We've got a college flying club that wants a small radio-controlled tail-sitter drone for displays in their sports hall. It stands nose up on the floor, takes off vertically, tips over to fly on its wing, then comes back and lands on its tail. They also want to roll it across the hall floor on wheels between slots. Two airframes a year, no more. Aim for about €350 each in materials and bought parts, and there's no money for tooling.

It has to go upright into their transport rack: 1.1 m high, 1.25 m wide, 0.55 m deep. Keep it under 400 g ready to fly, because it flies near people. Full throttle should pull at least a quarter more than its weight. They need three minutes of hover per pack, and on the wing it should be happy at 7 m/s or slower, since the hall is short. Allow for turns at three times its weight. Standing on the floor, it shouldn't fall over if someone nudges it 10 degrees off upright.

They already own the packs and chargers: two-cell lithium, 7.4 V, 550 mAh, 59 x 18 x 13 mm, 29 g, with an XT30 plug. If the radio drops out, everything that spins must stop. They will crash it, so a motor or propeller has to come off with hand tools and without breaking glue. You choose how it's made and who supplies what.

The designer's answer:

## What the hall asks for

Heights z run up from the floor with the aircraft standing; y runs from its back (−) to its belly (+). With the foam and wood chosen below I estimate 340 g of pieces, the 9 g voltage alarm among them, and 12 g of leads. The design mass, for which I size everything, is therefore 352 g, or 3.45 N.

- **Hover:** at least 1.25 × 3.45 = 4.3 N of pull.
- **Turn:** 3 × 3.45 = 10.4 N on the wing.
- **Landing:** one foot touches first and takes twice the weight, 6.9 N.
- **Slow flight:** with 0.27 m² of wing, 7 m/s needs a lift coefficient of 3.45 / (0.5 × 1.225 × 49 × 0.27) = 0.43, which a simple flat-bottomed section can give.

## Hovering without spinning round

| Choice | Options | Result |
|---|---|---|
| Propellers | all pull turning one way | Torque of about 0.089 N m. The elevons in the wash can oppose 2 × 0.51 N × 65 mm = 0.066 N m. Loses. |
| | one on each wing | Leaves the rudder and nose surfaces in still air in hover. Loses. |
| | two on the centreline, opposite senses | Torques cancel, and all surfaces near the boom get wash. Chosen. |
| Drive | direct | The middle propeller's 0.042 N m is twice the 0.021 N m peak (0.08 / 4.125 / 0.92) of the 9.5 g motor below. Loses. |
| | geared 66:16 | An 18 mm, 9.5 g motor is enough. Chosen. |
| Pitch surface | elevons only | Hinge at z 201, about 240 mm from the centre of gravity. Weak in hover. |
| | added canard at z 840 | About 400 mm from it, in the nose propeller's wash. Chosen. |

The propellers are 266 mm (middle) and 200 mm (nose), 452 mm apart. Estimated pull with torques cancelled is 5.2 N at 7.2 V and 4.7 N at 6.8 V.

## Propellers round a fixed boom

One carbon tube, 8 mm outside and 7 mm inside, runs from z 96 to 970. Each hub turns on it on two 8 x 12 x 3.5 flanged bearings, with its motor alongside. This keeps the bore free for leads.

- An aluminium plate fits both boom and motor, so it fixes the gear centres: 0.5 × (66 + 16) / 2 = 20.5 mm.
- Peak torque of 0.08 N m puts 0.08 / 0.0165 = 4.8 N on a tooth.
- The nose propeller needs 6,800 × 4.125 = 28,050 rpm at its motor; 4,600 rpm/V × 7.2 V gives 33,100 unloaded. The middle one needs 18,150 of 21,600.
- Printed stacks scatter in length, so the hub has 0.4 mm of end play. The pinion is 0.6 mm wider than the gear and covers it throughout.
- Pull passes through the front bearing into a collar, whose cone-point screw seats in the boom.

## Seven small servos

I take the wash as contracted to 0.71 of the propeller's diameter, at full throttle, with a force coefficient of 1 at mid-chord. The servos give 0.05 N m rated and 0.08 N m peak, through equal arms.

| Axis | Travel | Force | Torque needed |
|---|---|---|---|
| Inner elevon | ±40° | 0.51 N | 0.027 N m |
| Canard | ±20° | 1.7 N | 0.034 N m |
| Forward fin, with nose wheel | ±25° | 1.1 N | 0.029 N m |
| Rudder | ±35° | 1.4 N | 0.053 N m |

The outer elevons lie outside the wash and use the same servo. Full rudder at full throttle is slightly over the rating, so it can only be held briefly, and the flight controller must be set to limit it.

## A wing of sheet and strip

A moulded wing needs a tool that two sets a year can't pay for. I wrap 0.5 mm foam skin round ribs and close the back with 1 mm foam. The main spar is 1 mm spruce, 15.4 mm deep. In the 3 g turn half the wing's load acts about 258 mm out: 5.18 × 0.258 = 1.34 N m. Through a rib slot the section has I = 296 mm⁴, so stress is 1,340 × 7.7 / 296 = 35 MPa, about half of spruce's bending strength.

The outer panels rise 11°. Printed clips brace the kink and also hold the standing rods.

## Four feet and three wheels

Two fin posts and two rods at x ±274 form the feet. The nearest tipping edge is 125 mm from the boom. I put the centre of gravity near z 440 and 10 mm towards the belly, which leaves 116 mm to that edge, so it tips at atan(116 / 440) = 15°.

A sideways scrape of 1.7 N at a rod's foot gives 1.7 × 0.233 = 0.40 N m at the lower clip. The 6 x 5.4 carbon rod has a modulus of 7.3 mm³, so it sees 54 MPa. A plywood rib ties its two clips together.

On its wheels the aircraft sits 7° nose up, and the lower foot clears the floor by only about 7 mm, less 2 mm for each millimetre the main wheels sink as their legs bend.

## Materials and processes for two a year

| Pieces | Material | Process and what it asks |
|---|---|---|
| Skins, fin nose, tip bows | foam | cut flat, warm-formed: single curves |
| Decks, flaps, webs | foam | laser: flat outlines |
| Spars, ribs, fin faces | spruce; most ribs foam | laser: slots with 0.2 mm for glue |
| Tail frame, tray, rod ribs | plywood | laser |
| Hubs, brackets, clips, pylon | ABS | printed: a flat face down, fits reamed or drilled |
| Blades | resin | printed, shank milled |
| Gears | acetal | turned and hobbed |
| Motor plates; collars | aluminium 6061-T6 | laser and drilled; turned |
| Axles; pushrods | aluminium 5052-H32; spring steel | bent |
| Boom, rods, legs | carbon tube | bought, cut and drilled |

Motors, pinions, bearings, servos, speed controllers, receiver, voltage alarm, plugs and screws are stock. The flight controller is our own board.

## Getting power past the middle propeller

Leads outside the boom would be cut by the middle propeller. Two power leads and eight thin cores for signals and servos enter the boom at z 398.5 and leave at z 590. The 12 x 4.2 mm rear port weakens the tube where it bends most, so a 27 mm carbon sleeve goes round it.

The pack's XT30 plug is the main switch, followed by a 20 A fuse; the most drawn is 14 A. Seven servos starting together take 7 × 0.6 = 4.2 A from a 5 A converter.

## Building up, and taking off over the nose

1. Close the wing with its servo leads inside, then join the panels and hang the elevons.
2. Slide in the boom; pin and bond the rear fittings; draw in the nose leads.
3. Fit tail, rods and equipment.
4. Slide on the middle drive, leg block, servo cradle, pylon and nose drive, in that order.
5. Fit the nose leg, wheels and canard; strap in the pack and push its balance plug onto the alarm.

The drives and the fittings between them are clamped, screwed or pinned to the boom; one stop ring behind the middle drive is bonded and stays there. The price is that the middle drive comes off only after everything ahead of it.

## Check against the brief

| Target | Verdict |
|---|---|
| Rack 1.1 x 1.25 x 0.55 m | met: 0.970 x 1.135 x 0.495 m |
| Under 400 g | estimated 352 g with the voltage alarm; to be weighed |
| Pull 1.25 × weight | estimated 1.5, or 1.4 at 6.8 V; to be tested |
| Three minutes' hover | 80% of 0.55 Ah gives 3.6 min at the motors' 7.3 A, or 3.1 min with 1.3 A more for loaded servos; to be tested |
| 7 m/s or slower | lift coefficient 0.43; to be tested |
| 3 g turns | main spar 35 MPa; boom at its rear port still to be worked out; glued joints to be load-tested |
| Take-off, tip-over and landing on the tail | to be flown; the fin posts first need a sum for the 6.9 N landing |
| Flies near people | the unguarded printed blades' hold at full throttle on a fresh pack must be calculated for both propellers, then proved by spinning them behind a screen, before release |
| 10° nudge | 15° calculated; to be tested |
| Rolls on wheels | on a flat floor, provided the legs' sag, not yet calculated, doesn't use up the 7 mm under the foot; that won't clear a door sill, and someone has to stand it up for a vertical take-off |
| Customer's pack | XT30 met; 59.2 mm between stops leaves a soft 59 mm pack only 0.2 mm, so the club's packs must be measured before the tray is cut |
| Stops on radio loss | the controller cuts both motors; to be tested |
| Drives off without breaking glue | met, but cable ties and lead tape have to be cut; the middle one is slow |
| €350, no tooling | not costed; sheet, prints and stock parts serve it, but they, our own board and the forming jigs have to be priced before release |
| Two a year | met: no process needs a mould, only simple forming jigs |

The pack has no protection board. The speed controllers' 6 V cut-off alone would drop the aircraft out of a hover near people, and the flight controller and servos go on draining the pack behind it, which makes it a fire risk on the charger. So a stock voltage alarm of 9 g is taped to the receiver, and the pack's balance lead plugs onto its pins. Before release, a hover test must set it to leave the pilot time to land before the cut-off, and show that it's heard over the propellers. It drains the pack too, and nobody may hear it in an empty hall, so the club's instructions have both plugs pulled after each flight, and any pack found under 6 V scrapped, never charged.

design.py (build123d, millimetres) builds the pieces and their assembly, and ends with product, the parts list, where each made piece names the folder of its shop programs. Its other words: bodies: what moves as one, the first standing still; joins: how the copies of a body hold; joints: a tree, each at 0 in the pose drawn; loops: pins that close a linkage; couples: gears, screws, belts and cables; cables: drawn only; order: each copy with the way it comes from, and how far; show: about six seconds of the product at work; yearly: how many are made in a year; spec: the ratings, loads, sizes and flows of such a product; drives: what moves each axis; balances: it walks, flies, swims or balances. Part 1 of 4:

FILE: design.py
"""Indoor canard tail-sitter. Two geared propellers turn in opposite senses round its one fixed boom.

It stands nose up: z runs along the boom, x along the span, -y is its back and +y its belly.
"""
import math
from typing import NamedTuple

from build123d import *


# ---------------------------------------------------------------- boom
LENGTH = 970
BOOM_D, BOOM_BORE, BOOM_END = 8, 7, 96
BOOM_PLAY = 0.02                                # the tube is bought ground, so much under size for the bearings
CLAMP_BORE, RING_D, LEAD_IN = 8.03, 10.6, 0.3   # every printed fitting is reamed for the boom
PORT_Z, PORT_W, PORT_L = (398.5, 590), 4.2, 12  # the nose leads enter and leave the boom here
PORT_SLEEVE_D, PORT_SLEEVE_L = 9, 27            # makes good the rear port, where the boom is bent most
DOWEL_L, DOWEL_HOLE, DOWEL_TIGHT = 11.5, 1.5, 1.4       # a cross pin places and clocks each bonded fitting
CROSS_HOLE, CROSS_SCREW_L = 2.05, 14            # what stands ahead of the middle propeller is screwed on, so that the drive can be drawn off
SCREW_HOLE = 2.2                                # ISO 273 fine, where an M2 screw only clamps
BLOCK_W, BLOCK_L = 12, 8                        # square seats for the equipment

# ---------------------------------------------------------------- propeller drives; heights from the middle of the gear
MODULE, GEAR_TEETH, PINION_TEETH, BACKLASH = 0.5, 66, 16, 0.1
CENTRES = MODULE * (GEAR_TEETH + PINION_TEETH) / 2
GEAR_W, GEAR_BORE, PINION_W = 2.4, 15, 3
GEAR_WINDOW_D, GEAR_WINDOW_R, GEAR_WINDOWS = 5, 11.5, (60, 120, 240, 300)
HUB_D, HUB_FLANGE_D, HUB_FOOT, HUB_TOP = GEAR_BORE - 0.03, 22, -5, 15
HUB_ARM_W, HUB_ARM_R, BLADE_Z = 8, 14, 9.5
BLADE_SOCKET, SHANK_D, SHANK_R = 5, 4.96, 6.5   # round root of a blade
BLADE_SCREW_R, BLADE_SCREW_L = 10.5, 20         # each passes through hub, blade, gear and ring into a lock nut
GEAR_RING_D, GEAR_LUG_D, GEAR_RING_FLOOR = 18.5, 6.4, 1.2
BEARING_D, BEARING_W, BEARING_LIP, RACE_D = 12, 3.5, 0.8, 9.3   # MF128ZZ, 8 x 12 x 3.5 with a flange
BALL_D, BALLS = 1.2, (5, BEARING_W / 2 - BEARING_LIP)
SEAT_D, END_PLAY = 11.97, 0.4                   # the printed stack grows on the carbon boom, and must never clamp the bearings
COLLAR_L = 16.8
BAND_D, BAND_FROM, BAND_L, POINT_SCREW_L = 12, 0.6, 4, 3        # takes the collar's set screw, whose point seats in the boom's wall
BRACKET_TOP, BRACKET_L, BRACKET_D, BRACKET_BORE = -18, 20, 11.5, 8.1
PLATE_T, PLATE_SCREW_AT, BOSS_L = 1.21, (4, -7), 7
PLATE_SCREW_HOLE, PLATE_PILOT = 2.4, 1.8        # for a 2.2 mm tapping screw
SPACER_L = HUB_FOOT - BEARING_LIP - BRACKET_TOP
WEB_T, SLIT, EAR_T, PINCH_AT = 2, 1, 2.5, (9, -7)               # the bracket's clamp
NUT_AF, NUT_H, NUT_INSERT = 4, 1.6, 0.6         # ISO 10511 M2
STOP_RING_D, STOP_RING_L = 11.5, 5
MOTOR_D, MOTOR_L, MOTOR_FOOT_D, MOTOR_PCD, MOTOR_BASE, SHAFT_D, SHAFT_L = 18, 12, 15, 9, 3.4, 2, 7      # 1404 outrunner
PINION_BORE, PINION_HUB_D, PINION_HUB_L = 2.02, 6, 3.5
SET_SCREW_D, SET_SCREW_Z = 2, 1.9
# radius, chord and thickness of the blades' sections; both have a pitch of 4.7 in
BLADE_PITCH, CAMBER = 120, 0.05
MIDDLE_BLADE = [(24, 16, 2.6), (36, 24, 1.8), (52, 29, 1.4), (75, 28, 1.2), (100, 23, 1), (120, 15, 0.9), (133, 5, 0.8)]
NOSE_BLADE = [(22, 13, 2.6), (32, 19, 1.7), (44, 22, 1.3), (60, 22, 1.1), (78, 18, 0.9), (92, 12, 0.8), (100, 4, 0.7)]

# ---------------------------------------------------------------- wing; chordwise sizes forward from the main spar, heights from the flat belly
SPAR_Z, BELLY_Y = 304, 28
CENTRE_HALF, PANEL_SPAN, DIHEDRAL = 273, 298, 11
SKIN, DECK, NOSE_R, EDGE_H = 0.5, 1, 2.5, 1.52  # foam skins and decks, leading edge, and the closing edge where both are glued together
SPAR_T, RIB_T, FOAM_RIB_T = 1, 1, 1.5
REAR_SPAR, REAR_SPAR_T = -72, 1.5
RIB_X = (34, 151, 247)
NOSE_RIB_X = (0, 92, 184, CENTRE_HALF - FOAM_RIB_T / 2)
SERVO_RIB_X, TAIL_RIB_END = (63.5, 77.5), 4     # a pair under each servo leads its push to the hinge
TAIL_RIB_X = (*SERVO_RIB_X, *RIB_X[1:])
PANEL_RIB_X = (26, 96, 200, 107)
ROD_RIB_X, ROD_RIB_T = 268, 1.5                 # ties the two clips of a standing rod together
TENON_Z, TENON_H, NOTCH_H, TAB_END = 8, 4, 2, 4
REAR_TENON_Z, REAR_TENON_H = 2.6, 1.5           # at the rear spar's middle, where it isn't stressed
SLOT_PLAY = 0.2                                 # room for glue in the laser-cut slots
DUCT_Y, DUCT_Z, DUCT_D = -25, 6, 7              # way of the servo leads, and their plugs, through the ribs
OUTLET_X, OUTLET_D, INLET_D = 16, 12, 7
TIP_R, BOW_T = 54, 3
TONGUE_HALF, TONGUE_L, DOUBLER_HALF, VENEER = 30, 106, 10, 0.5
SADDLE_HALF, SADDLE_T, SADDLE_L, SADDLE_D = 18, 1.6, 7, 12.5
ROD_X, ROD_D, ROD_BORE, ROD_L, ROD_FOOT_Y, ROD_LEAN = 274, 6, 5.4, 300, 22, 2.7
EYE_D, EYE_BORE, CLIP_ARM, FRONT_CLIP_T, REAR_CLIP_T = 9, 6.3, 22, 2.8, 2.5
CLIP_WINDOW_D, CLIP_WINDOW_AT = 8, 13
EYE_AHEAD = 1.5                                 # the leaning rod is centred in an eye so far from its back
FOOT_D, FOOT_L, FOOT_CUSHION = 12, 15, 4
PADDLE = [(3, 99), (45, 66), (48, 36), (5, 16)]                 # half outline, from the rod's foot
PADDLE_CLIP_Z, PADDLE_CLIP_L, PADDLE_CLIP_W, PADDLE_Y = (32, 76), 6, 28, 4

# ---------------------------------------------------------------- control surfaces and their links
FLAP_T, SHEET = 1.5, 1
HINGE_GAP, TAPE_W, TAPE_T = 1.6, 8, 0.04
INNER_ELEVON = [(32, 0), (269.5, 0), (269.5, -90), (52, -107)]  # along the hinge, and behind it
OUTER_ELEVON = [(7, 0), (301, 0), (292, -56), (0, -87)]
INNER_HORN_X, OUTER_HORN_X = 85, 125            # the inner one stands in the propellers' wash
ARM_R, ARM_T, HORN_RAKE, HORN_T, BRACE_T, LINK_HOLE = 12, 1.2, -15, 2.4, 1.2, 1.05
LINK_L, RUDDER_LINK_L, WIRE_D, WIRE_BEND, WIRE_SET = 50, 60, 1, 2, 3.3
KEEPER_D, KEEPER_BORE, KEEPER_L, KEEPER_PLAY = 2.5, 0.9, 3, 0.2
FLAP_SPAR_Y, FLAP_SPAR_H, FLAP_SPAR_SKEW = -50, 4, 14           # a strip on edge, aslant to the hinge, keeps each elevon from twisting
INNER_SPAR, OUTER_SPAR, RUDDER_SPAR = (-40, 184), (-119, 167), (-138, 122)              # its ends
SERVO_L, SERVO_T, SERVO_H, SERVO_NECK, SERVO_SHAFT_AT = 20, 8.4, 16, 6.5, 5     # 4 g servo
SERVO_LUG, SERVO_LUG_T, SERVO_HOLES = 10, 1, 23.6               # its lugs under the arm, and their holes
SERVO_MIDDLE = SERVO_L / 2 - SERVO_SHAFT_AT
SERVO_OFF, CRADLE_OFF = (BLOCK_W + SERVO_T) / 2, (RING_D + SERVO_T) / 2         # the shafts of the rudder's servo and the nose servos, from the boom's axis
LUG_POST_T, LUG_POST_L, LUG_PILOT = 3.3, 5.5, 1.2               # posts for 1.5 mm tapping screws
CRADLE_RING_L, SPINE_W, SPINE_T = 6, 7.6, 2.5

# ---------------------------------------------------------------- canard and forward fin
CANARD_PIVOT, CANARD_LIFT, CANARD_HALF = (-35.5, 840), 6.5, 204
CANARD_ROOT_TE, CANARD_TIP_TE = -88, -63
CANARD_RIB_X, CANARD_RIB_END = (19, 110, CANARD_HALF - FOAM_RIB_T / 2), -48
CANARD_SEAT, CANARD_TAB, CANARD_TAB_H, CANARD_BEAM = 20, 16, 1.5, (3.2, 2.3)    # the spar's tab is glued into a beam of the saddle
NOTCHES = [(7, 42, -49), (1, 14, -33)]          # middle, width and front end of the steps that clear the forward fin
PYLON_W, PYLON_HEAD, PIN_D, PIN_L, LUG_T = 13, 3.5, 2, 18, 2.3
PYLON_L = 12
PIN_HOLE = 2.03
CANARD_HORN_X, CANARD_RAKE = -15, 32
LEG_X, LEG_Z, LEG_FROM, LEG_TO = 12.5, 760, -113, 185
LEG_D, LEG_BORE, LEG_SEAT, LEG_BEARING = 4, 3, 4.1, 15
FIN_ROOT_Y = 10                                 # each half swings past the plugs and leads on the boom
FIN_HALF = [(FIN_ROOT_Y, 18), (162, 18), (162, -42), (FIN_ROOT_Y, -76)]         # from the boom, and ahead of the leg
FIN_RIB_Y, FIN_RIB_T, FIN_OFF = (22, 66, 110), 2.5, 3.5
STEER_HORN_Y, BOSS_D = 15, 6.5

# ---------------------------------------------------------------- wheels
AXLE_D, AXLE_BEND, AXLE_GRIP, WHEEL_BORE = 2.9, 10, 15, 3
RETAINER_D, RETAINER_L, WHEEL_PLAY = 5.5, 2, 0.2
RIM_T, DISC_T = 0.6, 0.6
NOSE_WHEEL, MAIN_WHEEL = (38, 27, 6), (56, 44, 9)               # tyre, rim, width
NOSE_WHEEL_AT, MAIN_WHEEL_AT = (-3.5, 222), (131, 167)
GEAR_Z, GEAR_APEX, GEAR_MOUNT_L, GEAR_SOCKET = 380, 10, 7, (4, 20)
MAIN_KNEE = (MAIN_WHEEL_AT[0] - 15, MAIN_WHEEL_AT[1])
MAIN_LEG_ANGLE = math.degrees(math.atan2(MAIN_KNEE[1] - GEAR_APEX, MAIN_KNEE[0]))
MAIN_LEG_L = 182

# ---------------------------------------------------------------- tail; points are (y, z)
FRAME_T, ROOT_Y, RUDDER_Z = 1.5, 5.5, 90.5
CORE_T, CORE_RIM, FIN_LAP = BOOM_D, 3, 2.5       # the fin's faces and skin reach so far past the boom's axis
FIN_PEAK, FIN_SWEEP, FIN_NOSE_L, FIN_TIP_R = (-15, 209), 26.5, 242, 14
BAND_FRONT, BAND_REAR, BAND_TIP, BAND_KNEE = (-ROOT_Y, 167), (-ROOT_Y, 138), (-252, 74), (-221, 59)
KEEL_TOP, KEEL_FRONT_Y, KEEL_REAR_Y = 199, 34, 50
POST_Y, POST_W, POST_TOP, STRUT_W = 130, 11, 100, 7
CAP_L, CAP_WALL, CAP_SOLE = 9, 0.7, 1.2
STRUT_CAP_W, STRUT_CAP_TIP, STRUT_CAP_SHORT, KNEE_R = 10, 5, 4, 10      # makes a T of the lower fin's edge and of its post
SPAR_CAP_W, SPAR_CAP_FROM = 4, 15               # and these of the rudder's spar
RUDDER = [(-123, 0), (127, 0), (127, -78), (-143, -78), (-143, -11)]    # y, and behind the hinge
RUDDER_SEAM = 2                                 # between the rudder and the fixed web beside it
RUDDER_HORN_Y = -5
SOCKET_Z, SOCKET_L, TAIL_CLIP_L, FORK_TO = 142, 15, 6, 14

# ---------------------------------------------------------------- equipment
EQUIPMENT_BLOCK_Z = (328, 366)
TRAY_Z, TRAY_Y, TRAY_T = (311, 436), (-14, 6), 1.5
BATTERY, BATTERY_AT, STRAP_Z = (13, 18, 59), (-3, 372), 396
PACK_STOP_H, PACK_STOP_W, PACK_STOP_TENON = 7, 14, 8            # at both ends of the battery
RECEIVER, RECEIVER_AT = (8, 18, 44), (-8, 326)
ALARM, ALARM_AT = (11, 25, 34), (-8, 311)       # stock voltage alarm, on the receiver's outer face
ALARM_PIN_D, ALARM_PIN_L, ALARM_PINS, ALARM_ROW = 0.64, 6, 9, 8.5
BALANCE_PLUG, BALANCE_PITCH = (4, 8, 9.5), 2.5  # on the battery's balance lead
ESC, ESC_Z = (5, 12, 28), (413, 632)
MICRO_PLUG, MICRO_PLUG_Y, ESC_SOCKET_Y = (2.6, 6.2, 5), -2.8, 3.2       # supply and signal of a speed controller; both pass the boom's ports
XT30, XT30_X, XT30_Z = (10.2, 5.2, 10), 1.5, 313
PLUG_POST, SHELF_T, SHELF_L = (8, 8, BLOCK_L), 1.2, 20          # lifts the main plug to where fingers reach it, and carries the fuse and its leads
FUSE = (3.1, 3.1, 10.1)
TIE_T, TIE_W = 0.8, 2.5
LEAD_BEARING, LEAD_BUNDLE = 135, (2.9, 4.2)     # the nose leads run along the boom at this angle
LEAD_TAPE_Z, LEAD_TAPE_W, LEAD_TAPE_T = (670, 879), 14, 0.1
DECK_TAPES = [(5, -87), (-19, -87), (-17, -56)]                 # across and along the chord
COUPLER_Z, COUPLER_BEARINGS = 712, (180, 270)   # the nose servos' plugs
COUPLER_AT, INLET_AT = (25, -35), (25, -42)     # a wing servo's plug and its lead's way into the belly, from its arm
PAD, PAD_Z = (62, 16, 10), 339
BOARD, BOARD_R, BOARD_AT = (78, 22, 0.8), 1.5, (-3, 343)
# JST SH sockets on the flight controller: pins, and place on the board
SOCKETS = {
    "left outer elevon": (3, -34.5, -6.5), "left inner elevon": (3, -27, -6.5),
    "right inner elevon": (3, -34.5, 0), "right outer elevon": (3, -27, 0),
    "rudder": (3, -34.5, 6.5), "receiver": (4, -26.5, 6.5),
    "middle controller": (3, 34, -6.8), "nose": (8, 32.5, 6.8),
}
SOCKET_DEPTH, SOCKET_H, PLUG_H, PLUG_GRIP = 2.9, 4.25, 6.3, 0.04
SUPPLY_AT, SUPPLY_SOCKET, SUPPLY_PLUG_H = (32.5, 0), (9.9, 4.5, 6), 8   # JST PH, four pins: the battery's plug fits no other socket


# ================================================================ geometry
def sin(angle):
    return math.sin(math.radians(angle))


def cos(angle):
    return math.cos(math.radians(angle))


def tan(angle):
    return math.tan(math.radians(angle))


def polar(radius, angle):
    return Vector(radius * cos(angle), radius * sin(angle))


def frame(origin, x_dir, z_dir):
    return Location(Plane(origin, x_dir=x_dir, z_dir=z_dir))


def at(place, x=0, y=0, z=0):
    return (place * Pos(x, y, z)).position


def along(place, x=0, y=0, z=0):
    return at(place, x, y, z) - place.position


def flip(point):
    return Vector(-point.X, point.Y, point.Z)


def pair(place, thick):
    """A flat piece on the right, and the same piece turned over on the left."""
    return [place, frame(flip(at(place, z=thick)), flip(along(place, x=1)), -flip(along(place, z=1)))]


def left(place):
    """Where the mirror image of a piece stands on the left."""
    return frame(flip(place.position), -flip(along(place, x=1)), flip(along(place, z=1)))


def both_sides(stations):
    return sorted({side * x for x in stations for side in (-1, 1)})


def symmetric(half):
    return [*half, *((-x, y) for x, y in reversed(half))]


def on_line(a, b, x):
    return x, a[1] + (b[1] - a[1]) * (x - a[0]) / (b[0] - a[0])


def patch(x0, x1, y0, y1, mode=Mode.ADD):
    """A rectangle between limits, in the sketch that is open."""
    Polygon((x0, y0), (x1, y0), (x1, y1), (x0, y1), align=None, mode=mode)


def nearest(sketch, *points):
    return [sketch.vertices().sort_by_distance(point)[0] for point in points]


UP = (Align.CENTER, Align.CENTER, Align.MIN)
DOWN = (Align.CENTER, Align.CENTER, Align.MAX)


def bore(d, low, high, place=Plane.XY):
    """A through hole with a lead-in at each end, in the part that is open."""
    with Locations(place):
        with Locations((0, 0, low)):
            Hole(d / 2)
        with Locations(Pos(0, 0, low), Pos(0, 0, high) * Rot(180, 0, 0)):
            Cone(d / 2 + LEAD_IN, d / 2, LEAD_IN, align=UP, mode=Mode.SUBTRACT)


def cross_hole(d, z, place=Plane.YZ):
    """A hole across the z axis, in the part that is open."""
    with Locations((0, 0, z)), Locations(place):
        Hole(d / 2)


def octagon():
    """A ring with flats for a cross screw's head and nut, in the sketch that is open."""
    RegularPolygon(RING_D / 2, 8, major_radius=False, rotation=22.5)


class Foil(NamedTuple):
    """A flat-bottomed section: a straight back, a crown, a straight ramp and a round nose."""
    nose: float
    tail: float
    wedge: float
    ramp: float
    crown: float
    spar: float = 0

    def centres(self):
        nose = Vector(self.nose - NOSE_R, NOSE_R)
        back, ramp = polar(1, 90 + self.wedge), polar(1, 90 - self.ramp)
        a = back.dot(Vector(self.tail, EDGE_H)) - self.crown
        b = ramp.dot(nose) + NOSE_R - self.crown
        cross = back.X * ramp.Y - back.Y * ramp.X
        return Vector(a * ramp.Y - b * back.Y, b * back.X - a * ramp.X) / cross, nose

    def top(self, y, inset=0):
        crown, radius = self.centres()[0], self.crown - inset
        on_arc = min(max(y - crown.X, -radius * sin(self.wedge)), radius * sin(self.ramp))
        beyond = y - crown.X - on_arc
        return crown.Y + math.sqrt(radius ** 2 - on_arc ** 2) + beyond * (tan(self.wedge) if beyond < 0 else -tan(self.ramp))

    def contour(self, start, end, inset):
        """From start on the back, round the nose, to end on the belly."""
        crown, nose = self.centres()
        arc = [crown + polar(self.crown - inset, a) for a in (90 + self.wedge, 90, 90 - self.ramp)]
        tip = [nose + polar(NOSE_R - inset, a) for a in (90 - self.ramp, 0, -90)]
        with BuildLine() as line:
            Line((start, self.top(start, inset)), arc[0])
            ThreePointArc(*arc)
            Line(arc[2], tip[0])
            ThreePointArc(*tip)
            Line(tip[2], (end, inset))
        return line.line

    def skin(self):
        """The sheet that wraps from the spar round the nose and back along the belly."""
        start = self.spar + SPAR_T / 2
        with BuildSketch() as section:
            with BuildLine():
                add(self.contour(start, self.tail, 0))
                add(self.contour(start, self.tail, SKIN))
                Line((start, self.top(start)), (start, self.top(start, SKIN)))
                Line((self.tail, 0), (self.tail, SKIN))
            make_face()
        return section.sketch

    def rib(self, end):
        """The room inside skin and deck, from the nose back to end."""
        with BuildSketch() as section:
            with BuildLine():
                add(self.contour(end, end, SKIN))
                Line((end, self.top(end, SKIN)), (end, SKIN))
            make_face()
            if end < self.spar:
                under = [(y, self.top(y, DECK)) for y in (end - 1, self.spar)]
                Polygon(*under, *((y, z + 2 * DECK) for y, z in reversed(under)), align=None, mode=Mode.SUBTRACT)
        return section.sketch


ROOT = Foil(nose=72, tail=-102, wedge=8, ramp=20, crown=80)
TIP = ROOT._replace(nose=43, tail=-57, spar=-9)
CANARD = Foil(nose=42, tail=-58, wedge=7, ramp=18, crown=50)
NOSE_SWEEP, SPAR_SWEEP, HINGE_SWEEP = (math.degrees(math.atan2(getattr(TIP, line) - getattr(ROOT, line), PANEL_SPAN)) for line in ("nose", "spar", "tail"))
PANEL_WEDGE = math.degrees(math.atan(tan(ROOT.wedge) / cos(HINGE_SWEEP)))


def foil_at(x):
    return Foil(*(a + (b - a) * x / PANEL_SPAN for a, b in zip(ROOT, TIP)))


TIP_CENTRE = Vector(PANEL_SPAN - TIP_R, foil_at(PANEL_SPAN - TIP_R).nose - TIP_R / cos(NOSE_SWEEP))
PANEL_END = PANEL_SPAN - BOW_T
SPAR_BACK, REAR_FRONT, REAR_BACK = -SPAR_T / 2, REAR_SPAR + REAR_SPAR_T / 2, REAR_SPAR - REAR_SPAR_T / 2

# Frames of the wing: x along the span, y forward, z out of the back.
WING = frame((0, BELLY_Y, SPAR_Z), (1, 0, 0), (0, -1, 0))
KINK = Pos(CENTRE_HALF, 0, 0) * Rot(0, -DIHEDRAL, 0)
PANEL = WING * KINK
ACROSS, SPANWISE = Location(Plane.YZ), Location(Plane.XZ)
PANEL_DECK = Pos(0, ROOT.tail, EDGE_H) * Rot(0, 0, HINGE_SWEEP) * Rot(PANEL_WEDGE, 0, 0) * Pos(0, 0, -DECK)
PANEL_SPAR = Rot(0, 0, SPAR_SWEEP) * Pos(0, SPAR_T / 2, 0) * SPANWISE
ROD = Pos(ROD_X, ROD_FOOT_Y, FOOT_D / 2 * sin(ROD_LEAN)) * Rot(ROD_LEAN, 0, 0)


def deck_place(foil):
    return Pos(0, foil.tail, EDGE_H) * Rot(foil.wedge, 0, 0) * Pos(0, 0, -DECK)


def up_deck(foil, y):
    """How far up the deck's slope the chord station y lies, at half its thickness."""
    return (y - foil.tail) / cos(foil.wedge) - DECK / 2 * tan(foil.wedge)


def rod_height(y):
    """The standing rod's axis over the wing's belly."""
    return BELLY_Y - ROD_FOOT_Y + (SPAR_Z + y - ROD.position.Z) * tan(ROD_LEAN)


def on_panel(x, z):
    """A point of the outer panel's front view, in the centre section's."""
    return tuple(Vector(CENTRE_HALF, 0) + polar(x, DIHEDRAL) + polar(z, 90 + DIHEDRAL))[:2]


class Control(NamedTuple):
    """A surface, its horn, a pushrod and a servo arm: a parallelogram, so the surface turns as the servo does.
    The hinge's frame has x along the axis, y forward and z away from the horn."""
    name: str
    hinge: Location
    shaft: tuple        # the servo's, in the hinge's y and z
    throw: float
    neutral: float = 0
    pose: float = 0
    rake: float = HORN_RAKE
    hand: int = 1       # the way the servo's shaft points
    way: int = 1        # the way its case lies

    @property
    def surface(self):
        return self.hinge * Rot(self.neutral + self.pose, 0, 0)

    @property
    def axis(self):
        return along(self.hinge, x=1)

    @property
    def crank(self):
        return along(self.surface * Rot(self.rake, 0, 0), z=-ARM_R)

    @property
    def servo(self):
        return frame(at(self.hinge, 0, *self.shaft), along(self.hinge, z=-self.hand * self.way), self.axis * self.hand)

    @property
    def arm(self):
        return frame(self.servo.position, self.crank, self.axis * self.hand)

    @property
    def lugs(self):
        return [self.servo * Pos(0, SERVO_MIDDLE + side * SERVO_HOLES / 2, -SERVO_LUG) for side in (-1, 1)]

    @property
    def link(self):
        run = along(self.hinge, 0, *self.shaft)
        return frame(self.hinge.position + self.crank, run, run.cross(self.axis * self.hand))

    @property
    def keepers(self):
        ends = ((0, HORN_T), (math.hypot(*self.shaft), ARM_T))
        return [self.link * Pos(x, -thick / 2 - KEEPER_PLAY, 0) * Rot(90, 0, 0) for x, thick in ends]


def reach(length, z):
    return math.sqrt(length ** 2 - z ** 2), z


HINGE_H = EDGE_H - HINGE_GAP / 2 * tan(ROOT.wedge)
INNER_HINGE = WING * Pos(0, ROOT.tail - HINGE_GAP / 2, HINGE_H)
OUTER_HINGE = PANEL * Pos(0, ROOT.tail, HINGE_H) * Rot(0, 0, HINGE_SWEEP) * Pos(0, -HINGE_GAP / 2, 0)
RUDDER_HINGE = frame((-FRAME_T / 2, 0, RUDDER_Z), (0, -1, 0), (-1, 0, 0))
LEG = frame((LEG_X, 0, LEG_Z), (0, -1, 0), (-1, 0, 0))
BELLY_SHAFT = reach(LINK_L, -HINGE_H - SERVO_T / 2)
CANARD_SHAFT = reach(LINK_L, CANARD_PIVOT[0] + CRADLE_OFF)

INNER = Control("right inner elevon", INNER_HINGE * Pos(INNER_HORN_X, 0, 0), BELLY_SHAFT, 40, ROOT.wedge, 9)
OUTER = Control("right outer elevon", OUTER_HINGE * Pos(OUTER_HORN_X, 0, 0), BELLY_SHAFT, 40, PANEL_WEDGE, 6)
YAW = Control("rudder", RUDDER_HINGE * Pos(-RUDDER_HORN_Y, 0, 0), reach(RUDDER_LINK_L, -SERVO_OFF - FRAME_T / 2), 35, way=-1)
PITCH = Control("canard", frame((CANARD_HORN_X, *CANARD_PIVOT), (1, 0, 0), (0, -1, 0)), (-CANARD_SHAFT[0], CANARD_SHAFT[1]), 20,
                pose=-8, rake=CANARD_RAKE, hand=-1, way=-1)
STEER = Control("forward fin", LEG * Pos(-STEER_HORN_Y, 0, 0), reach(LINK_L, LEG_X - CRADLE_OFF), 25, rake=0, hand=-1)
ELEVONS = [INNER, INNER._replace(name="left inner elevon", hinge=left(INNER.hinge), hand=-1),
           OUTER, OUTER._replace(name="left outer elevon", hinge=left(OUTER.hinge), hand=-1)]
CONTROLS = [*ELEVONS, PITCH, STEER, YAW]
CANARD_AXIS = PITCH.surface * Pos(-CANARD_HORN_X, 0, 0)
CANARD_BELLY = CANARD_AXIS * Pos(0, 0, CANARD_LIFT)
INLETS = [at(c.servo, 0, *INLET_AT) for c in ELEVONS]
CRADLE = Rot(0, 0, -135)                        # its spine lies opposite the middle between both servos
CRADLE_LUGS = [CRADLE.inverse() * lug for c in (PITCH, STEER) for lug in c.lugs]
CRADLE_FROM, CRADLE_TO = (end(lug.position.Z for lug in CRADLE_LUGS) + side * LUG_POST_T / 2 for end, side in ((min, -1), (max, 1)))


class Drive(NamedTuple):
    """A propeller with its gear and motor: the gear's height, and the bearings of motor and blades round the boom."""
    name: str
    z: float
    motor_angle: float
    blade_angle: float

    @property
    def hub(self):
        return Pos(0, 0, self.z) * Rot(0, 0, self.blade_angle)

    @property
    def bracket(self):
        return Pos(0, 0, self.z + BRACKET_TOP) * Rot(0, 0, self.motor_angle)

    @property
    def motor(self):
        return self.bracket * Pos(CENTRES, 0, 0)

    @property
    def pinion(self):
        """Its teeth cover the gear's at both ends of the hub's end play."""
        mesh = 180 + 180 / PINION_TEETH + (self.motor_angle - self.blade_angle) * GEAR_TEETH / PINION_TEETH
        return self.motor * Pos(0, 0, -BRACKET_TOP + (END_PLAY - PINION_W) / 2 - PINION_HUB_L) * Rot(0, 0, mesh)

    @property
    def bearings(self):
        return [self.hub * Pos(0, 0, HUB_FOOT), self.hub * Pos(0, 0, HUB_TOP) * Rot(180, 0, 0)]

    @property
    def blades(self):
        return [self.hub * Rot(0, 0, a) * Pos(0, 0, BLADE_Z) for a in (0, 180)]

    @property
    def collar(self):
        return Pos(0, 0, self.z + HUB_TOP + BEARING_LIP + END_PLAY) * Rot(0, 0, 90)

    @property
    def stop_ring(self):
        return Pos(0, 0, self.z + BRACKET_TOP - BRACKET_L - STOP_RING_L)


DRIVES = MIDDLE, NOSE = Drive("middle", 485, -45, 33), Drive("nose", 937, 180, 61)
PORTS = [Pos(0, 0, z) * Rot(0, 0, a) for z, a in zip(PORT_Z, (-90, 90))]
POINT_SCREW = Pos(0, 0, BAND_FROM + BAND_L / 2) * ACROSS
# fin socket, rear and front saddle, mount blocks, gear mount, nose stop ring
DOWEL_Z = [SOCKET_Z + SOCKET_L / 2, *(SPAR_Z + face - SADDLE_L / 2 for face in (REAR_BACK, SPAR_BACK)), *EQUIPMENT_BLOCK_Z, GEAR_Z, at(NOSE.stop_ring, z=STOP_RING_L / 2).Z]
# leg block, servo cradle, pylon
CROSS_SCREWS = [Pos(0, 0, LEG_Z) * SPANWISE, Pos(0, 0, CRADLE_FROM + CRADLE_RING_L / 2) * ACROSS, Pos(0, 0, CANARD_PIVOT[1] + PYLON_L / 2 - PYLON_HEAD) * ACROSS]


# ================================================================ boom
def make_tube(d, inside, length):
    with BuildPart() as tube:
        with BuildSketch():
            Circle(d / 2)
            Circle(inside / 2, mode=Mode.SUBTRACT)
        extrude(amount=length)
    return tube.part


def port(place):
    with BuildSketch(Plane(place * ACROSS)) as opening:
        SlotOverall(PORT_L, PORT_W, rotation=90)
    return opening.sketch


def make_boom():
    """One tube from tail to nose. Its holes are drilled in one set-up, so they line up all that is pinned or screwed to it."""
    with BuildPart() as boom:
        with BuildSketch(Plane.XY.offset(BOOM_END)):
            Circle((BOOM_D - BOOM_PLAY) / 2)
            Circle(BOOM_BORE / 2, mode=Mode.SUBTRACT)
        extrude(amount=LENGTH - BOOM_END)
        for place in PORTS:
            extrude(port(place), amount=BOOM_D, mode=Mode.SUBTRACT)
        for z in DOWEL_Z:
            cross_hole(DOWEL_HOLE, z)
        with Locations(*CROSS_SCREWS):
            Hole(CROSS_HOLE / 2)
        with Locations(*(d.collar * POINT_SCREW for d in DRIVES)):
            Cylinder(DOWEL_HOLE / 2, BOOM_D, align=UP, mode=Mode.SUBTRACT)
    return boom.part


def make_port_sleeve():
    with BuildPart() as sleeve:
        Cylinder(PORT_SLEEVE_D / 2, PORT_SLEEVE_L)
        Hole(CLAMP_BORE / 2)
        extrude(port(Pos()), amount=BOOM_D, mode=Mode.SUBTRACT)
    return sleeve.part


def make_mount_block():
    with BuildPart() as block:
        with BuildSketch():
            RectangleRounded(BLOCK_W, BLOCK_W, 2)
        extrude(amount=BLOCK_L / 2, both=True)
        bore(CLAMP_BORE, -BLOCK_L / 2, BLOCK_L / 2)
        cross_hole(DOWEL_HOLE, 0)
    return block.part


def make_ring(d, inside, length):
    with BuildPart() as ring:
        Cylinder(d / 2, length, align=UP)
        bore(inside, 0, length)
    return ring.part


def make_stop_ring():
    """The cross hole takes a pin at the nose, and the glue in the middle, where the leads fill the boom."""
    with BuildPart() as ring:
        Cylinder(STOP_RING_D / 2, STOP_RING_L, align=UP)
        bore(CLAMP_BORE, 0, STOP_RING_L)
        cross_hole(DOWEL_TIGHT, STOP_RING_L / 2)
    return ring.part


# ================================================================ propeller drives
def make_spacer():
    """Its nose touches only the bearing's inner ring."""
    with BuildPart() as spacer:
        Cylinder(RING_D / 2, SPACER_L, align=UP)
        chamfer(spacer.edges().group_by(Axis.Z)[-1], (RING_D - RACE_D) / 2)
        Hole(CLAMP_BORE / 2)
        Cone(CLAMP_BORE / 2 + LEAD_IN, CLAMP_BORE / 2, LEAD_IN, align=UP, mode=Mode.SUBTRACT)
    return spacer.part


def make_collar():
    """Takes the propeller's pull into the boom."""
    with BuildPart() as collar:
        Cylinder(RACE_D / 2, COLLAR_L, align=UP)
        with Locations((0, 0, BAND_FROM)):
            Cylinder(BAND_D / 2, BAND_L, align=UP)
        bore(CLAMP_BORE, 0, COLLAR_L)
        with Locations(POINT_SCREW):
            Cylinder(SET_SCREW_D / 2, BAND_D, align=UP, mode=Mode.SUBTRACT)
    return collar.part


def make_gear_ring():
    """Presses the gear on the hub's shoulder, and keeps the blade screws' nuts from turning."""
    height = -GEAR_W / 2 - HUB_FOOT
    with BuildPart() as ring:
        with BuildSketch():
            Circle(GEAR_RING_D / 2)
            SlotCenterToCenter(2 * BLADE_SCREW_R, GEAR_LUG_D)
        extrude(amount=height)
        bore(GEAR_BORE + 0.2, 0, height)
        with BuildSketch():
            with PolarLocations(BLADE_SCREW_R, 2):
                RegularPolygon(NUT_AF / 2 + 0.05, 6, major_radius=False, rotation=90)
        extrude(amount=height - GEAR_RING_FLOOR, mode=Mode.SUBTRACT)
        with PolarLocations(BLADE_SCREW_R, 2):
            Hole(SCREW_HOLE / 2)
    return ring.part


def involute_wheel(teeth, backlash):
    """Spur teeth of 20 degrees, the first one on +x."""
    pitch = MODULE * teeth / 2
    base, tip, root = pitch * cos(20), pitch + MODULE, pitch - 1.25 * MODULE

    def half(radius):
        roll = math.acos(min(base / radius, 1))
        thick = MODULE * math.pi / 2 - backlash
        return math.degrees(thick / (2 * pitch) + tan(20) - math.radians(20) - math.tan(roll) + roll)

    radii = (root, (root + tip) / 2, tip)
    with BuildSketch() as wheel:
        with BuildLine():
            for k in range(teeth):
                middle, following = 360 * k / teeth, 360 * (k + 1) / teeth
                for side in (-1, 1):
                    ThreePointArc(*(polar(r, middle + side * half(r)) for r in radii))
                Line(polar(tip, middle - half(tip)), polar(tip, middle + half(tip)))
                Line(polar(root, middle + half(root)), polar(root, following - half(root)))
        make_face()
    return wheel.sketch


def make_gear():
    with BuildPart() as gear:
        extrude(involute_wheel(GEAR_TEETH, BACKLASH), amount=GEAR_W, dir=(0, 0, 1))
        Hole(GEAR_BORE / 2)
        with PolarLocations(BLADE_SCREW_R, 2):
            Hole(SCREW_HOLE / 2)
        with Locations(*(polar(GEAR_WINDOW_R, a) for a in GEAR_WINDOWS)):
            Hole(GEAR_WINDOW_D / 2)
    return gear.part


def make_pinion():
    with BuildPart() as pinion:
        Cylinder(PINION_HUB_D / 2, PINION_HUB_L, align=UP)
        extrude(Pos(0, 0, PINION_HUB_L) * involute_wheel(PINION_TEETH, 0.02), amount=PINION_W, dir=(0, 0, 1))
        Hole(PINION_BORE / 2)
        with Locations(Plane.YZ.offset(PINION_HUB_D / 2)), Locations((0, SET_SCREW_Z)):
            Hole(SET_SCREW_D / 2, PINION_HUB_D / 2)
    return pinion.part


def make_hub():
    """Turns on two bearings round the boom, with a spigot that centres the gear, and for each blade a reamed socket and a close hole for its screw."""
    with BuildPart() as hub:
        with BuildSketch(Plane.XZ):
            Polygon((0, HUB_FOOT), (HUB_D / 2 - 0.4, HUB_FOOT), (HUB_D / 2, HUB_FOOT + 0.4), (HUB_D / 2, GEAR_W / 2), (HUB_FLANGE_D / 2, GEAR_W / 2),
                    (HUB_FLANGE_D / 2, 2.5), (HUB_D / 2, 6.5), (HUB_D / 2, HUB_TOP), (0, HUB_TOP), align=None)
        revolve(axis=Axis.Z)
        with BuildSketch(Plane.XY.offset(GEAR_W / 2)):
            RectangleRounded(2 * HUB_ARM_R, HUB_ARM_W, 1)
        extrude(amount=HUB_TOP - GEAR_W / 2)
        bore(SEAT_D, HUB_FOOT, HUB_TOP)
        bore(BLADE_SOCKET, -HUB_ARM_R, HUB_ARM_R, Pos(0, 0, BLADE_Z) * ACROSS)
        with PolarLocations(BLADE_SCREW_R, 2):
            Hole(CROSS_HOLE / 2)
    return hub.part


def aerofoil(radius, chord, thick, camber=CAMBER, taper=0.3):
    """A cambered section, thickest ahead of its middle, set at the blade's pitch."""
    pitch = math.degrees(math.atan(BLADE_PITCH / (2 * math.pi * radius)))

    def rim(a):
        return Vector(chord / 2 * cos(a), thick / 2 * sin(a) * (1 + taper * cos(a)) + camber * chord * (sin(a) ** 2 - 0.7)).rotate(Axis.Z, pitch)

    with BuildSketch(Plane.YZ.offset(radius)) as section:
        with BuildLine():
            for start in (0, 180):
                Spline(*(rim(start + a) for a in range(0, 181, 20)))
        make_face()
    return section.sketch


def make_blade(sections, hand):
    """hand is 1 for a blade that turns anticlockwise, seen from the nose. The screw through its shank sets its pitch."""
    neck = HUB_ARM_R + 0.5
    with BuildPart() as blade:
        with Locations(Plane.YZ.offset(SHANK_R)):
            Cylinder(SHANK_D / 2, neck - SHANK_R, align=UP)
        chamfer(blade.edges().group_by(Axis.X)[0], LEAD_IN)
        loft([aerofoil(neck, SHANK_D - 0.1, SHANK_D - 0.1, 0, 0), *(aerofoil(*section) for section in sections)])
        with Locations((BLADE_SCREW_R, 0)):
            Hole(CROSS_HOLE / 2)
        if hand < 0:
            mirror(about=Plane.XZ, mode=Mode.REPLACE)
    return blade.part


def make_inner_ring():
    with BuildPart() as ring:
        with BuildSketch(Plane.XZ):
            patch(BOOM_D / 2, RACE_D / 2, -BEARING_LIP, BEARING_W - BEARING_LIP)
            with Locations(BALLS):
                Circle(BALL_D / 2 + 0.03, mode=Mode.SUBTRACT)
        revolve(axis=Axis.Z)
    return ring.part


def make_outer_ring():
    low, high = -BEARING_LIP, BEARING_W - BEARING_LIP
    with BuildPart() as ring:
        with BuildSketch(Plane.XZ):
            Polygon((4.7, low + 0.3), (5.5, low + 0.3), (5.5, low), (6.8, low), (6.8, 0), (BEARING_D / 2, 0), (BEARING_D / 2, high - 0.2),
                    (BEARING_D / 2 - 0.2, high), (5.5, high), (5.5, high - 0.3), (4.7, high - 0.3), align=None)
            with Locations(BALLS):
                Circle(BALL_D / 2)
        revolve(axis=Axis.Z)
    return ring.part


def make_motor_plate():
    """Sits on the boom and sets the gears' centre distance in metal; it also sheds the motor's heat. Its top face is z = 0."""
    with BuildPart() as plate:
        with BuildSketch():
            Circle(BRACKET_D / 2)
            with Locations((CENTRES, 0)):
                Circle(MOTOR_D / 2 - 0.5)
            with Locations(PLATE_SCREW_AT):
                Circle(2.8)
            make_hull()
        extrude(amount=-PLATE_T)
        Hole(CLAMP_BORE / 2)
        with Locations((CENTRES, 0)), GridLocations(0, MOTOR_PCD, 1, 2):        # two of the motor's four M2 holes on a 9 mm circle
            Hole(SCREW_HOLE / 2)
        with Locations(PLATE_SCREW_AT):
            Hole(PLATE_SCREW_HOLE / 2)
    return plate.part


def make_motor_bracket():
    """A slit clamp on the boom, with a web under the motor's plate."""
    ear_from, ear_to = WEB_T / 2 + SLIT, PINCH_AT[0] + 3
    with BuildPart() as bracket:
        with BuildSketch(Plane.XY.offset(-PLATE_T)):
            Circle(BRACKET_D / 2)
        extrude(amount=PLATE_T - BRACKET_L)
        with BuildSketch(Plane.XY.offset(-PLATE_T)):
            SlotCenterPoint(Vector(PLATE_SCREW_AT) / 2, PLATE_SCREW_AT, 4.6)
        extrude(amount=-BOSS_L)
        with BuildSketch(Plane.XZ):
            Polygon((0, -PLATE_T), (CENTRES + 7, -PLATE_T), (CENTRES + 7, -4), (BRACKET_D / 2, 2 - BRACKET_L), (0, 2 - BRACKET_L), align=None)
        extrude(amount=WEB_T / 2, both=True)
        with BuildSketch(Plane.XZ.offset(-ear_from)):
            Polygon((0, -PLATE_T), (ear_to, -PLATE_T), (ear_to, -10), (5, -15), (0, -15), align=None)
        extrude(amount=-EAR_T)
        with BuildSketch(Plane.XZ.offset(WEB_T / 2)):           # the pocket that holds the nut
            with Locations(PINCH_AT):
                Circle(3.6)
                RegularPolygon(NUT_AF / 2 + 0.15, 6, major_radius=False, rotation=90, mode=Mode.SUBTRACT)
        extrude(amount=NUT_H)
        bore(BRACKET_BORE, -BRACKET_L, -PLATE_T)
        with BuildSketch():
            patch(0, ear_to + 0.5, WEB_T / 2, ear_from)
        extrude(amount=-BRACKET_L, mode=Mode.SUBTRACT)
        with Locations(PLATE_SCREW_AT):
            Hole(PLATE_PILOT / 2)
        with Locations(Plane.XZ), Locations(PINCH_AT):
            Hole(SCREW_HOLE / 2)
    return bracket.part


def make_stator():
    with BuildPart() as stator:
        Cylinder(MOTOR_FOOT_D / 2, MOTOR_BASE, align=UP)
        with Locations((0, 0, MOTOR_BASE)), PolarLocations(MOTOR_PCD / 2, 4):
            Hole(1, MOTOR_BASE)
        Cylinder(2.6, 9.8, align=UP)
        with BuildSketch(Plane.XY.offset(5)):
            with PolarLocations(4.5, 9):
                RectangleRounded(4.8, 1.8, 0.5)
        extrude(amount=4)
        Hole(SHAFT_D / 2 + 0.03)
    return stator.part


def make_rotor():
    """Bell, magnets and shaft."""
    top = MOTOR_L + SHAFT_L
    with BuildPart() as rotor:
        with BuildSketch(Plane.XZ):
            Polygon((0, 0.3), (SHAFT_D / 2, 0.3), (SHAFT_D / 2, 10), (7.3, 10), (7.3, 3.9), (MOTOR_D / 2, 3.9), (MOTOR_D / 2, 10.4), (3, MOTOR_L),
                    (SHAFT_D / 2, MOTOR_L), (SHAFT_D / 2, top), (0, top), align=None)
        revolve(axis=Axis.Z)
        with PolarLocations(5.2, 6):
            Hole(1.6)
    return rotor.part


# ================================================================ wing
def inlet(place, k):
    """Where the lead of elevon servo k enters the belly, in that panel's frame."""
    point = at(place.inverse(), *INLETS[k])
    return point.X, point.Y


def make_centre_skin():
    with BuildPart() as skin:
        extrude(Plane.YZ * ROOT.skin(), amount=CENTRE_HALF, both=True)
        with Locations(inlet(WING, 0), inlet(WING, 1)):
            Hole(INLET_D / 2)
    return skin.part


def rear_tabs():
    """The stretches of the rear spar that come up through the deck."""
    ribs = both_sides(RIB_X)
    return [(a + TAB_END, b - TAB_END) for a, b in zip(ribs, ribs[1:]) if a * b > 0]


def make_centre_deck():
    """The back of the centre section behind the spar, with the fixed tongue between the elevons."""
    def slot(x0, x1, y0, y1):
        patch(x0 - SLOT_PLAY, x1 + SLOT_PLAY, up_deck(ROOT, y0) - SLOT_PLAY, up_deck(ROOT, y1) + SLOT_PLAY, Mode.SUBTRACT)

    with BuildPart() as deck:
        with BuildSketch():
            Polygon(*symmetric([(TONGUE_HALF, -TONGUE_L), (TONGUE_HALF, 0), (CENTRE_HALF, 0), (CENTRE_HALF, up_deck(ROOT, SPAR_BACK) - 0.07)]), align=None)
            for x in both_sides(RIB_X):
                slot(x - RIB_T / 2, x + RIB_T / 2, REAR_SPAR + TAB_END, -TAB_END)
            for a, b in rear_tabs():
                slot(a, b, REAR_BACK, REAR_FRONT)
            slot(-SADDLE_HALF, SADDLE_HALF, SPAR_BACK - SADDLE_T, 0)
            slot(-SADDLE_HALF, SADDLE_HALF, REAR_BACK - SADDLE_T, REAR_BACK)
            for a, b in ((ROD_X - EYE_D / 2, ROD_X), (-ROD_X, EYE_D / 2 - ROD_X)):
                slot(a, b, SPAR_BACK - FRONT_CLIP_T, 0)
                slot(a, b, REAR_FRONT, REAR_FRONT + REAR_CLIP_T)
            slot(-FRAME_T / 2, FRAME_T / 2, ROOT.tail - TONGUE_L, KEEL_TOP - SPAR_Z)
            with Locations((OUTLET_X, up_deck(ROOT, DUCT_Y))):
                Circle(OUTLET_D / 2, mode=Mode.SUBTRACT)
        extrude(amount=DECK)
    return deck.part


def make_tongue_doubler():
    with BuildPart() as doubler:
        with BuildSketch():
            patch(-DOUBLER_HALF, DOUBLER_HALF, -TONGUE_L, 2)
            patch(-FRAME_T / 2 - SLOT_PLAY, FRAME_T / 2 + SLOT_PLAY, -TONGUE_L, up_deck(ROOT, KEEL_TOP - SPAR_Z) + 0.3, Mode.SUBTRACT)
        extrude(amount=VENEER)
    return doubler.part


def make_cap_strip():
    with BuildPart() as strip:
        with BuildSketch():
            patch(RIB_X[-1] + RIB_T, ROD_X - EYE_D / 2 - 0.3, up_deck(ROOT, REAR_SPAR), up_deck(ROOT, -SPAR_T))
        extrude(amount=VENEER)
    return strip.part


def make_main_spar():
    with BuildPart() as spar:
        with BuildSketch():
            patch(-CENTRE_HALF, CENTRE_HALF, SKIN, ROOT.top(0))
            with Locations(*((x, TENON_Z) for x in both_sides(RIB_X))):
                Rectangle(RIB_T + SLOT_PLAY, TENON_H + SLOT_PLAY, mode=Mode.SUBTRACT)
        extrude(amount=SPAR_T)
    return spar.part


def make_rear_spar():
    with BuildPart() as spar:
        with BuildSketch():
            patch(-CENTRE_HALF, CENTRE_HALF, SKIN, ROOT.top(REAR_BACK, DECK))
            for a, b in rear_tabs():
                patch(a, b, SKIN, ROOT.top(REAR_SPAR))
            with Locations(*((x, REAR_TENON_Z) for x in both_sides(RIB_X))):
                Rectangle(RIB_T + SLOT_PLAY, REAR_TENON_H + SLOT_PLAY, mode=Mode.SUBTRACT)
        extrude(amount=REAR_SPAR_T)
    return spar.part


def bay(back, front, duct=True):
    """The centre section's inside between two chord stations, in the sketch that is open."""
    Polygon((back, SKIN), (front, SKIN), (front, ROOT.top(front, DECK)), (back, ROOT.top(back, DECK)), align=None)
    if duct:
        with Locations((DUCT_Y, DUCT_Z)):
            Circle(DUCT_D / 2, mode=Mode.SUBTRACT)


def tenons(back, back_l, front, front_l):
    patch(back - back_l, back, REAR_TENON_Z - REAR_TENON_H / 2, REAR_TENON_Z + REAR_TENON_H / 2)
    patch(front, front + front_l, TENON_Z - TENON_H / 2, TENON_Z + TENON_H / 2)


def make_rib():
    """Between the spars, with a tenon in each and its top edge flush with the deck."""
    tab = (REAR_SPAR + TAB_END, -TAB_END)
    with BuildPart() as rib:
        with BuildSketch():
            bay(REAR_FRONT, SPAR_BACK)
            tenons(REAR_FRONT, REAR_SPAR_T, SPAR_BACK, SPAR_T)
            Polygon(*((y, ROOT.top(y, DECK + 0.5)) for y in tab), *((y, ROOT.top(y)) for y in reversed(tab)), align=None)
        extrude(amount=RIB_T)
    return rib.part


def make_rod_rib():
    """Hands a standing rod's moment to the closed wing section, and so spares the rear spar."""
    back, front = REAR_FRONT + REAR_CLIP_T, SPAR_BACK - FRONT_CLIP_T
    with BuildPart() as rib:
        with BuildSketch():
            bay(back, front)
            tenons(back, REAR_CLIP_T, front, FRONT_CLIP_T - SLOT_PLAY)
        extrude(amount=ROD_RIB_T)
    return rib.part


def make_servo_rib():
    with BuildPart() as rib:
        with BuildSketch():
            bay(REAR_FRONT, SPAR_BACK)
        extrude(amount=FOAM_RIB_T)
    return rib.part


def make_tail_rib():
    with BuildPart() as rib:
        with BuildSketch():
            bay(ROOT.tail + TAIL_RIB_END, REAR_BACK, duct=False)
        extrude(amount=FOAM_RIB_T)
    return rib.part


def make_nose_rib():
    with BuildPart() as rib:
        extrude(ROOT.rib(SPAR_T / 2), amount=FOAM_RIB_T, dir=(0, 0, 1))
    return rib.part


def mitre(z):
    """Where the outer panel meets the centre section, at height z."""
    return z * tan(DIHEDRAL)


def make_panel_skin(side):
    with BuildPart() as skin:
        loft([Plane.YZ.offset(x) * foil_at(x).skin() for x in (0, PANEL_END)], ruled=True)
        split(bisect_by=Plane((0.1, 0, 0), z_dir=(cos(DIHEDRAL), 0, -sin(DIHEDRAL))))
        with BuildSketch(Plane.XY.offset(-1)):          # the corner that the tip bow rounds
            corner = [TIP_CENTRE + polar(2 * TIP_R, a) for a in (0, 45, 90 + NOSE_SWEEP)]
            Polygon(TIP_CENTRE, *corner, align=None)
            with Locations(TIP_CENTRE):
                Circle(TIP_R - BOW_T - 0.05, mode=Mode.SUBTRACT)
        extrude(amount=20, mode=Mode.SUBTRACT)
        with Locations(inlet(PANEL, 2)):
            Hole(INLET_D / 2)
        if side < 0:
            mirror(about=Plane.YZ, mode=Mode.REPLACE)
    return skin.part

def make_panel_deck():
    def point(x, y):
        on_back = at(PANEL_DECK.inverse(), x, y, foil_at(x).top(y))
        return on_back.X, on_back.Y

    def root(y):
        return point(mitre(ROOT.top(y)) + 0.1, y)

    def behind_spar(x):
        return foil_at(x).spar + SPAR_BACK - 0.15

    clip_end, clip_back = CLIP_ARM + 0.3, SPAR_BACK - FRONT_CLIP_T - 0.3
    slot = (REAR_FRONT + REAR_CLIP_T + 0.1, REAR_FRONT - 0.3)
    with BuildPart() as deck:
        with BuildSketch():
            Polygon(point(0.5, foil_at(0.5).tail), point(PANEL_END, foil_at(PANEL_END).tail), point(PANEL_END, behind_spar(PANEL_END)),
                    point(clip_end, behind_spar(clip_end)), point(clip_end, clip_back), root(clip_back),
                    root(slot[0]), point(clip_end, slot[0]), point(clip_end, slot[1]), root(slot[1]), align=None)
        extrude(amount=DECK)
    return deck.part


def make_panel_spar():
    def top(x):
        return x, foil_at(x).top(foil_at(x).spar)

    height = ROOT.top(0)
    with BuildPart() as spar:
        with BuildSketch():
            Polygon((mitre(SKIN) + 0.03, SKIN), (PANEL_END, SKIN), top(PANEL_END), top(mitre(height) + 0.03), align=None)
            with Locations(*((x / cos(SPAR_SWEEP), SKIN) for x in PANEL_RIB_X)):
                Rectangle(FOAM_RIB_T + SLOT_PLAY, 2 * NOTCH_H + SLOT_PLAY, mode=Mode.SUBTRACT)
        extrude(amount=SPAR_T)
    return spar.part


def make_panel_rib(k):
    """Halved into the spar. The first has the way for the servo's lead."""
    foil, spar = foil_at(PANEL_RIB_X[k] + FOAM_RIB_T / 2), foil_at(PANEL_RIB_X[k]).spar
    with BuildPart() as rib:
        with BuildSketch():
            add(foil.rib(foil.tail + TAIL_RIB_END))
            patch(spar - (SPAR_T + SLOT_PLAY) / 2, spar + (SPAR_T + SLOT_PLAY) / 2, SKIN + NOTCH_H, 20, Mode.SUBTRACT)
            if k == 0:
                with Locations((DUCT_Y, DUCT_Z)):
                    Circle(DUCT_D / 2, mode=Mode.SUBTRACT)
        extrude(amount=FOAM_RIB_T)
    return rib.part


def bow_height(point):
    return foil_at(point.X).top(point.Y)


BOW_ANGLES = [(90 + NOSE_SWEEP) * k / 10 for k in range(11)]
BOW_END = Vector(PANEL_END, foil_at(PANEL_END).tail)


def make_tip_bow(side):
    """A strip on edge that closes the tip and rounds its front corner."""
    def station(inside, angle):
        with BuildSketch(Plane(inside, x_dir=polar(1, angle), z_dir=polar(1, angle - 90))) as section:
            patch(0, BOW_T, 0, bow_height(inside))
        return section.sketch

    curve = [station(TIP_CENTRE + polar(TIP_R - BOW_T, a), a) for a in BOW_ANGLES]
    with BuildPart() as bow:
        loft(curve)
        loft([station(BOW_END, 0), curve[0]], ruled=True)
        if side < 0:
            mirror(about=Plane.YZ, mode=Mode.REPLACE)
    return bow.part


def make_saddle(face):
    """Holds the boom over the wing. Its plate is glued to the spar's back at chord station face; the boom is its z axis."""
    shoulder = BELLY_Y - ROOT.top(face) - 1.5
    with BuildPart() as saddle:
        with BuildSketch():
            Polygon(*symmetric([(SADDLE_D / 2 - 1, 0), (SADDLE_D / 2 + 1, shoulder - 3), (SADDLE_HALF, shoulder), (SADDLE_HALF, BELLY_Y - SKIN)]), align=None)
            if face > REAR_SPAR:
                with Locations((0, BELLY_Y - ROOT.top(face) / 2)), GridLocations(SADDLE_HALF, 0, 2, 1):
                    Circle(4.5, mode=Mode.SUBTRACT)
        extrude(amount=-SADDLE_T)
        Cylinder(SADDLE_D / 2, SADDLE_L, align=DOWN)
        bore(CLAMP_BORE, -SADDLE_L, 0)
        cross_hole(DOWEL_HOLE, -SADDLE_L / 2)
    return saddle.part


def clip_outline(y, outer_top, tenon_z, tenon_h, windows=()):
    """A dihedral brace with the standing rod's eye and a mortise for the rod's rib, at chord station y."""
    under, eye = ROOT.top(y, DECK), rod_height(y + EYE_AHEAD)
    with BuildSketch() as clip:
        Polygon((CENTRE_HALF - CLIP_ARM, SKIN), (CENTRE_HALF - mitre(SKIN), SKIN), on_panel(CLIP_ARM - mitre(outer_top - SKIN), SKIN + 0.02),
                on_panel(CLIP_ARM, outer_top), (ROD_X + 4, on_panel(4, outer_top)[1]), (ROD_X + 4, eye), (ROD_X - 4, eye), (ROD_X - 4, under),
                (CENTRE_HALF - CLIP_ARM, under), align=None)
        with Locations((ROD_X, eye)):
            Circle(EYE_D / 2)
            Circle(EYE_BORE / 2, mode=Mode.SUBTRACT)
        with Locations((ROD_RIB_X, tenon_z)):
            Rectangle(ROD_RIB_T + SLOT_PLAY, tenon_h + SLOT_PLAY, mode=Mode.SUBTRACT)
        for middle in windows:
            with Locations(middle):
                Circle(CLIP_WINDOW_D / 2, mode=Mode.SUBTRACT)
    return Pos(-ROD_X, 0) * clip.sketch


def make_front_clip(side):
    """Its front face follows both spars."""
    back = SPAR_BACK - FRONT_CLIP_T
    spar_face = Pos(-ROD_X, 0, 0) * KINK * PANEL_SPAR * Pos(0, 0, SPAR_T)
    windows = [(CENTRE_HALF - CLIP_WINDOW_AT, TENON_Z - 0.5), on_panel(CLIP_WINDOW_AT, TENON_Z + 1)]
    with BuildPart() as clip:
        extrude(Plane.XZ.offset(-back) * clip_outline(back, ROOT.top(0) + 2.5, TENON_Z, TENON_H, windows), amount=FRONT_CLIP_T, dir=(0, 1, 0))
        split(bisect_by=Plane(spar_face))
        if side < 0:
            mirror(about=Plane.YZ, mode=Mode.REPLACE)
    return clip.part


def make_rear_clip():
    with BuildPart() as clip:
        extrude(clip_outline(REAR_FRONT, ROOT.top(REAR_FRONT), REAR_TENON_Z, REAR_TENON_H), amount=REAR_CLIP_T, dir=(0, 0, 1))
    return clip.part


def make_paddle():
    with BuildPart() as paddle:
        with BuildSketch() as outline:
            Polygon(*symmetric(PADDLE), align=None)
            fillet(nearest(outline, *symmetric([PADDLE[1]])), 16)
        extrude(amount=SHEET)
    return paddle.part


def make_paddle_clip():
    with BuildPart() as clip:
        with BuildSketch():
            Circle(PADDLE_Y)
            patch(-PADDLE_CLIP_W / 2, PADDLE_CLIP_W / 2, PADDLE_Y - 0.8, PADDLE_Y)
            patch(-2.5, 2.5, 0, PADDLE_Y)
            Circle(EYE_BORE / 2, mode=Mode.SUBTRACT)
        extrude(amount=PADDLE_CLIP_L)
    return clip.part


def make_rod_foot():
    return make_tube(FOOT_D, ROD_D, FOOT_L)


# ================================================================ control surfaces
def make_surface(outline):
    """A foam flap; its hinge is the x axis, a half gap ahead of its front edge."""
    with BuildPart() as flap:
        with BuildSketch():
            Polygon(*((x, min(y, -HINGE_GAP / 2)) for x, y in outline), align=None)
        extrude(amount=FLAP_T)
    return flap.part


def make_flap_spar(ends):
    """It hangs from y = 0, and its ends are eased."""
    with BuildPart() as spar:
        with BuildSketch() as outline:
            patch(*ends, -FLAP_SPAR_H, 0)
            chamfer(outline.vertices().group_by(Axis.Y)[0], 2)
        extrude(amount=RIB_T)
    return spar.part


def make_tape(control, outline):
    """Lies over the hinge gap, one half on the fixed edge and one on the flap."""
    fixed, moving = control.neutral, control.neutral + control.pose
    under = [polar(TAPE_W / 2, fixed), Vector(), polar(-TAPE_W / 2, moving)]
    over = [point + polar(TAPE_T, 90 + a) for point, a in zip(under, (fixed, (fixed + moving) / 2, moving))]
    with BuildPart() as tape:
        with BuildSketch(Plane.YZ):
            Polygon(*under, *reversed(over), align=None)
        extrude(amount=(outline[1][0] - outline[0][0]) / 2 - 6, both=True)
    return tape.part


def tape_place(hinge, outline, way=1):
    return hinge * Pos(way * (outline[0][0] + outline[1][0]) / 2, 0, 0)


def horn_blade(root, rake, back, front):
    """A horn's side view, from the face at height root down to its eye."""
    eye = polar(ARM_R, rake - 90)
    with BuildSketch() as blade:
        Polygon((back, root), (front, root), eye + polar(2.2, rake), eye - polar(2.2, rake), align=None)
        with Locations(eye):
            Circle(2.2)
            Circle(LINK_HOLE / 2, mode=Mode.SUBTRACT)
    return blade.sketch


def horn_rib(root, rake, middle, half):
    """Braces a horn sideways, from the middle of its foot nearly to its eye."""
    foot, eye = Vector(0, middle, root), Vector(0, *tuple(polar(ARM_R, rake - 90))[:2])
    with BuildSketch() as rib:
        Polygon(*symmetric([(half, 0), (HORN_T / 2, (eye - foot).length - 2.2)]), align=None)
    return Plane(foot, x_dir=(1, 0, 0), z_dir=Vector(1, 0, 0).cross(eye - foot)) * rib.sketch
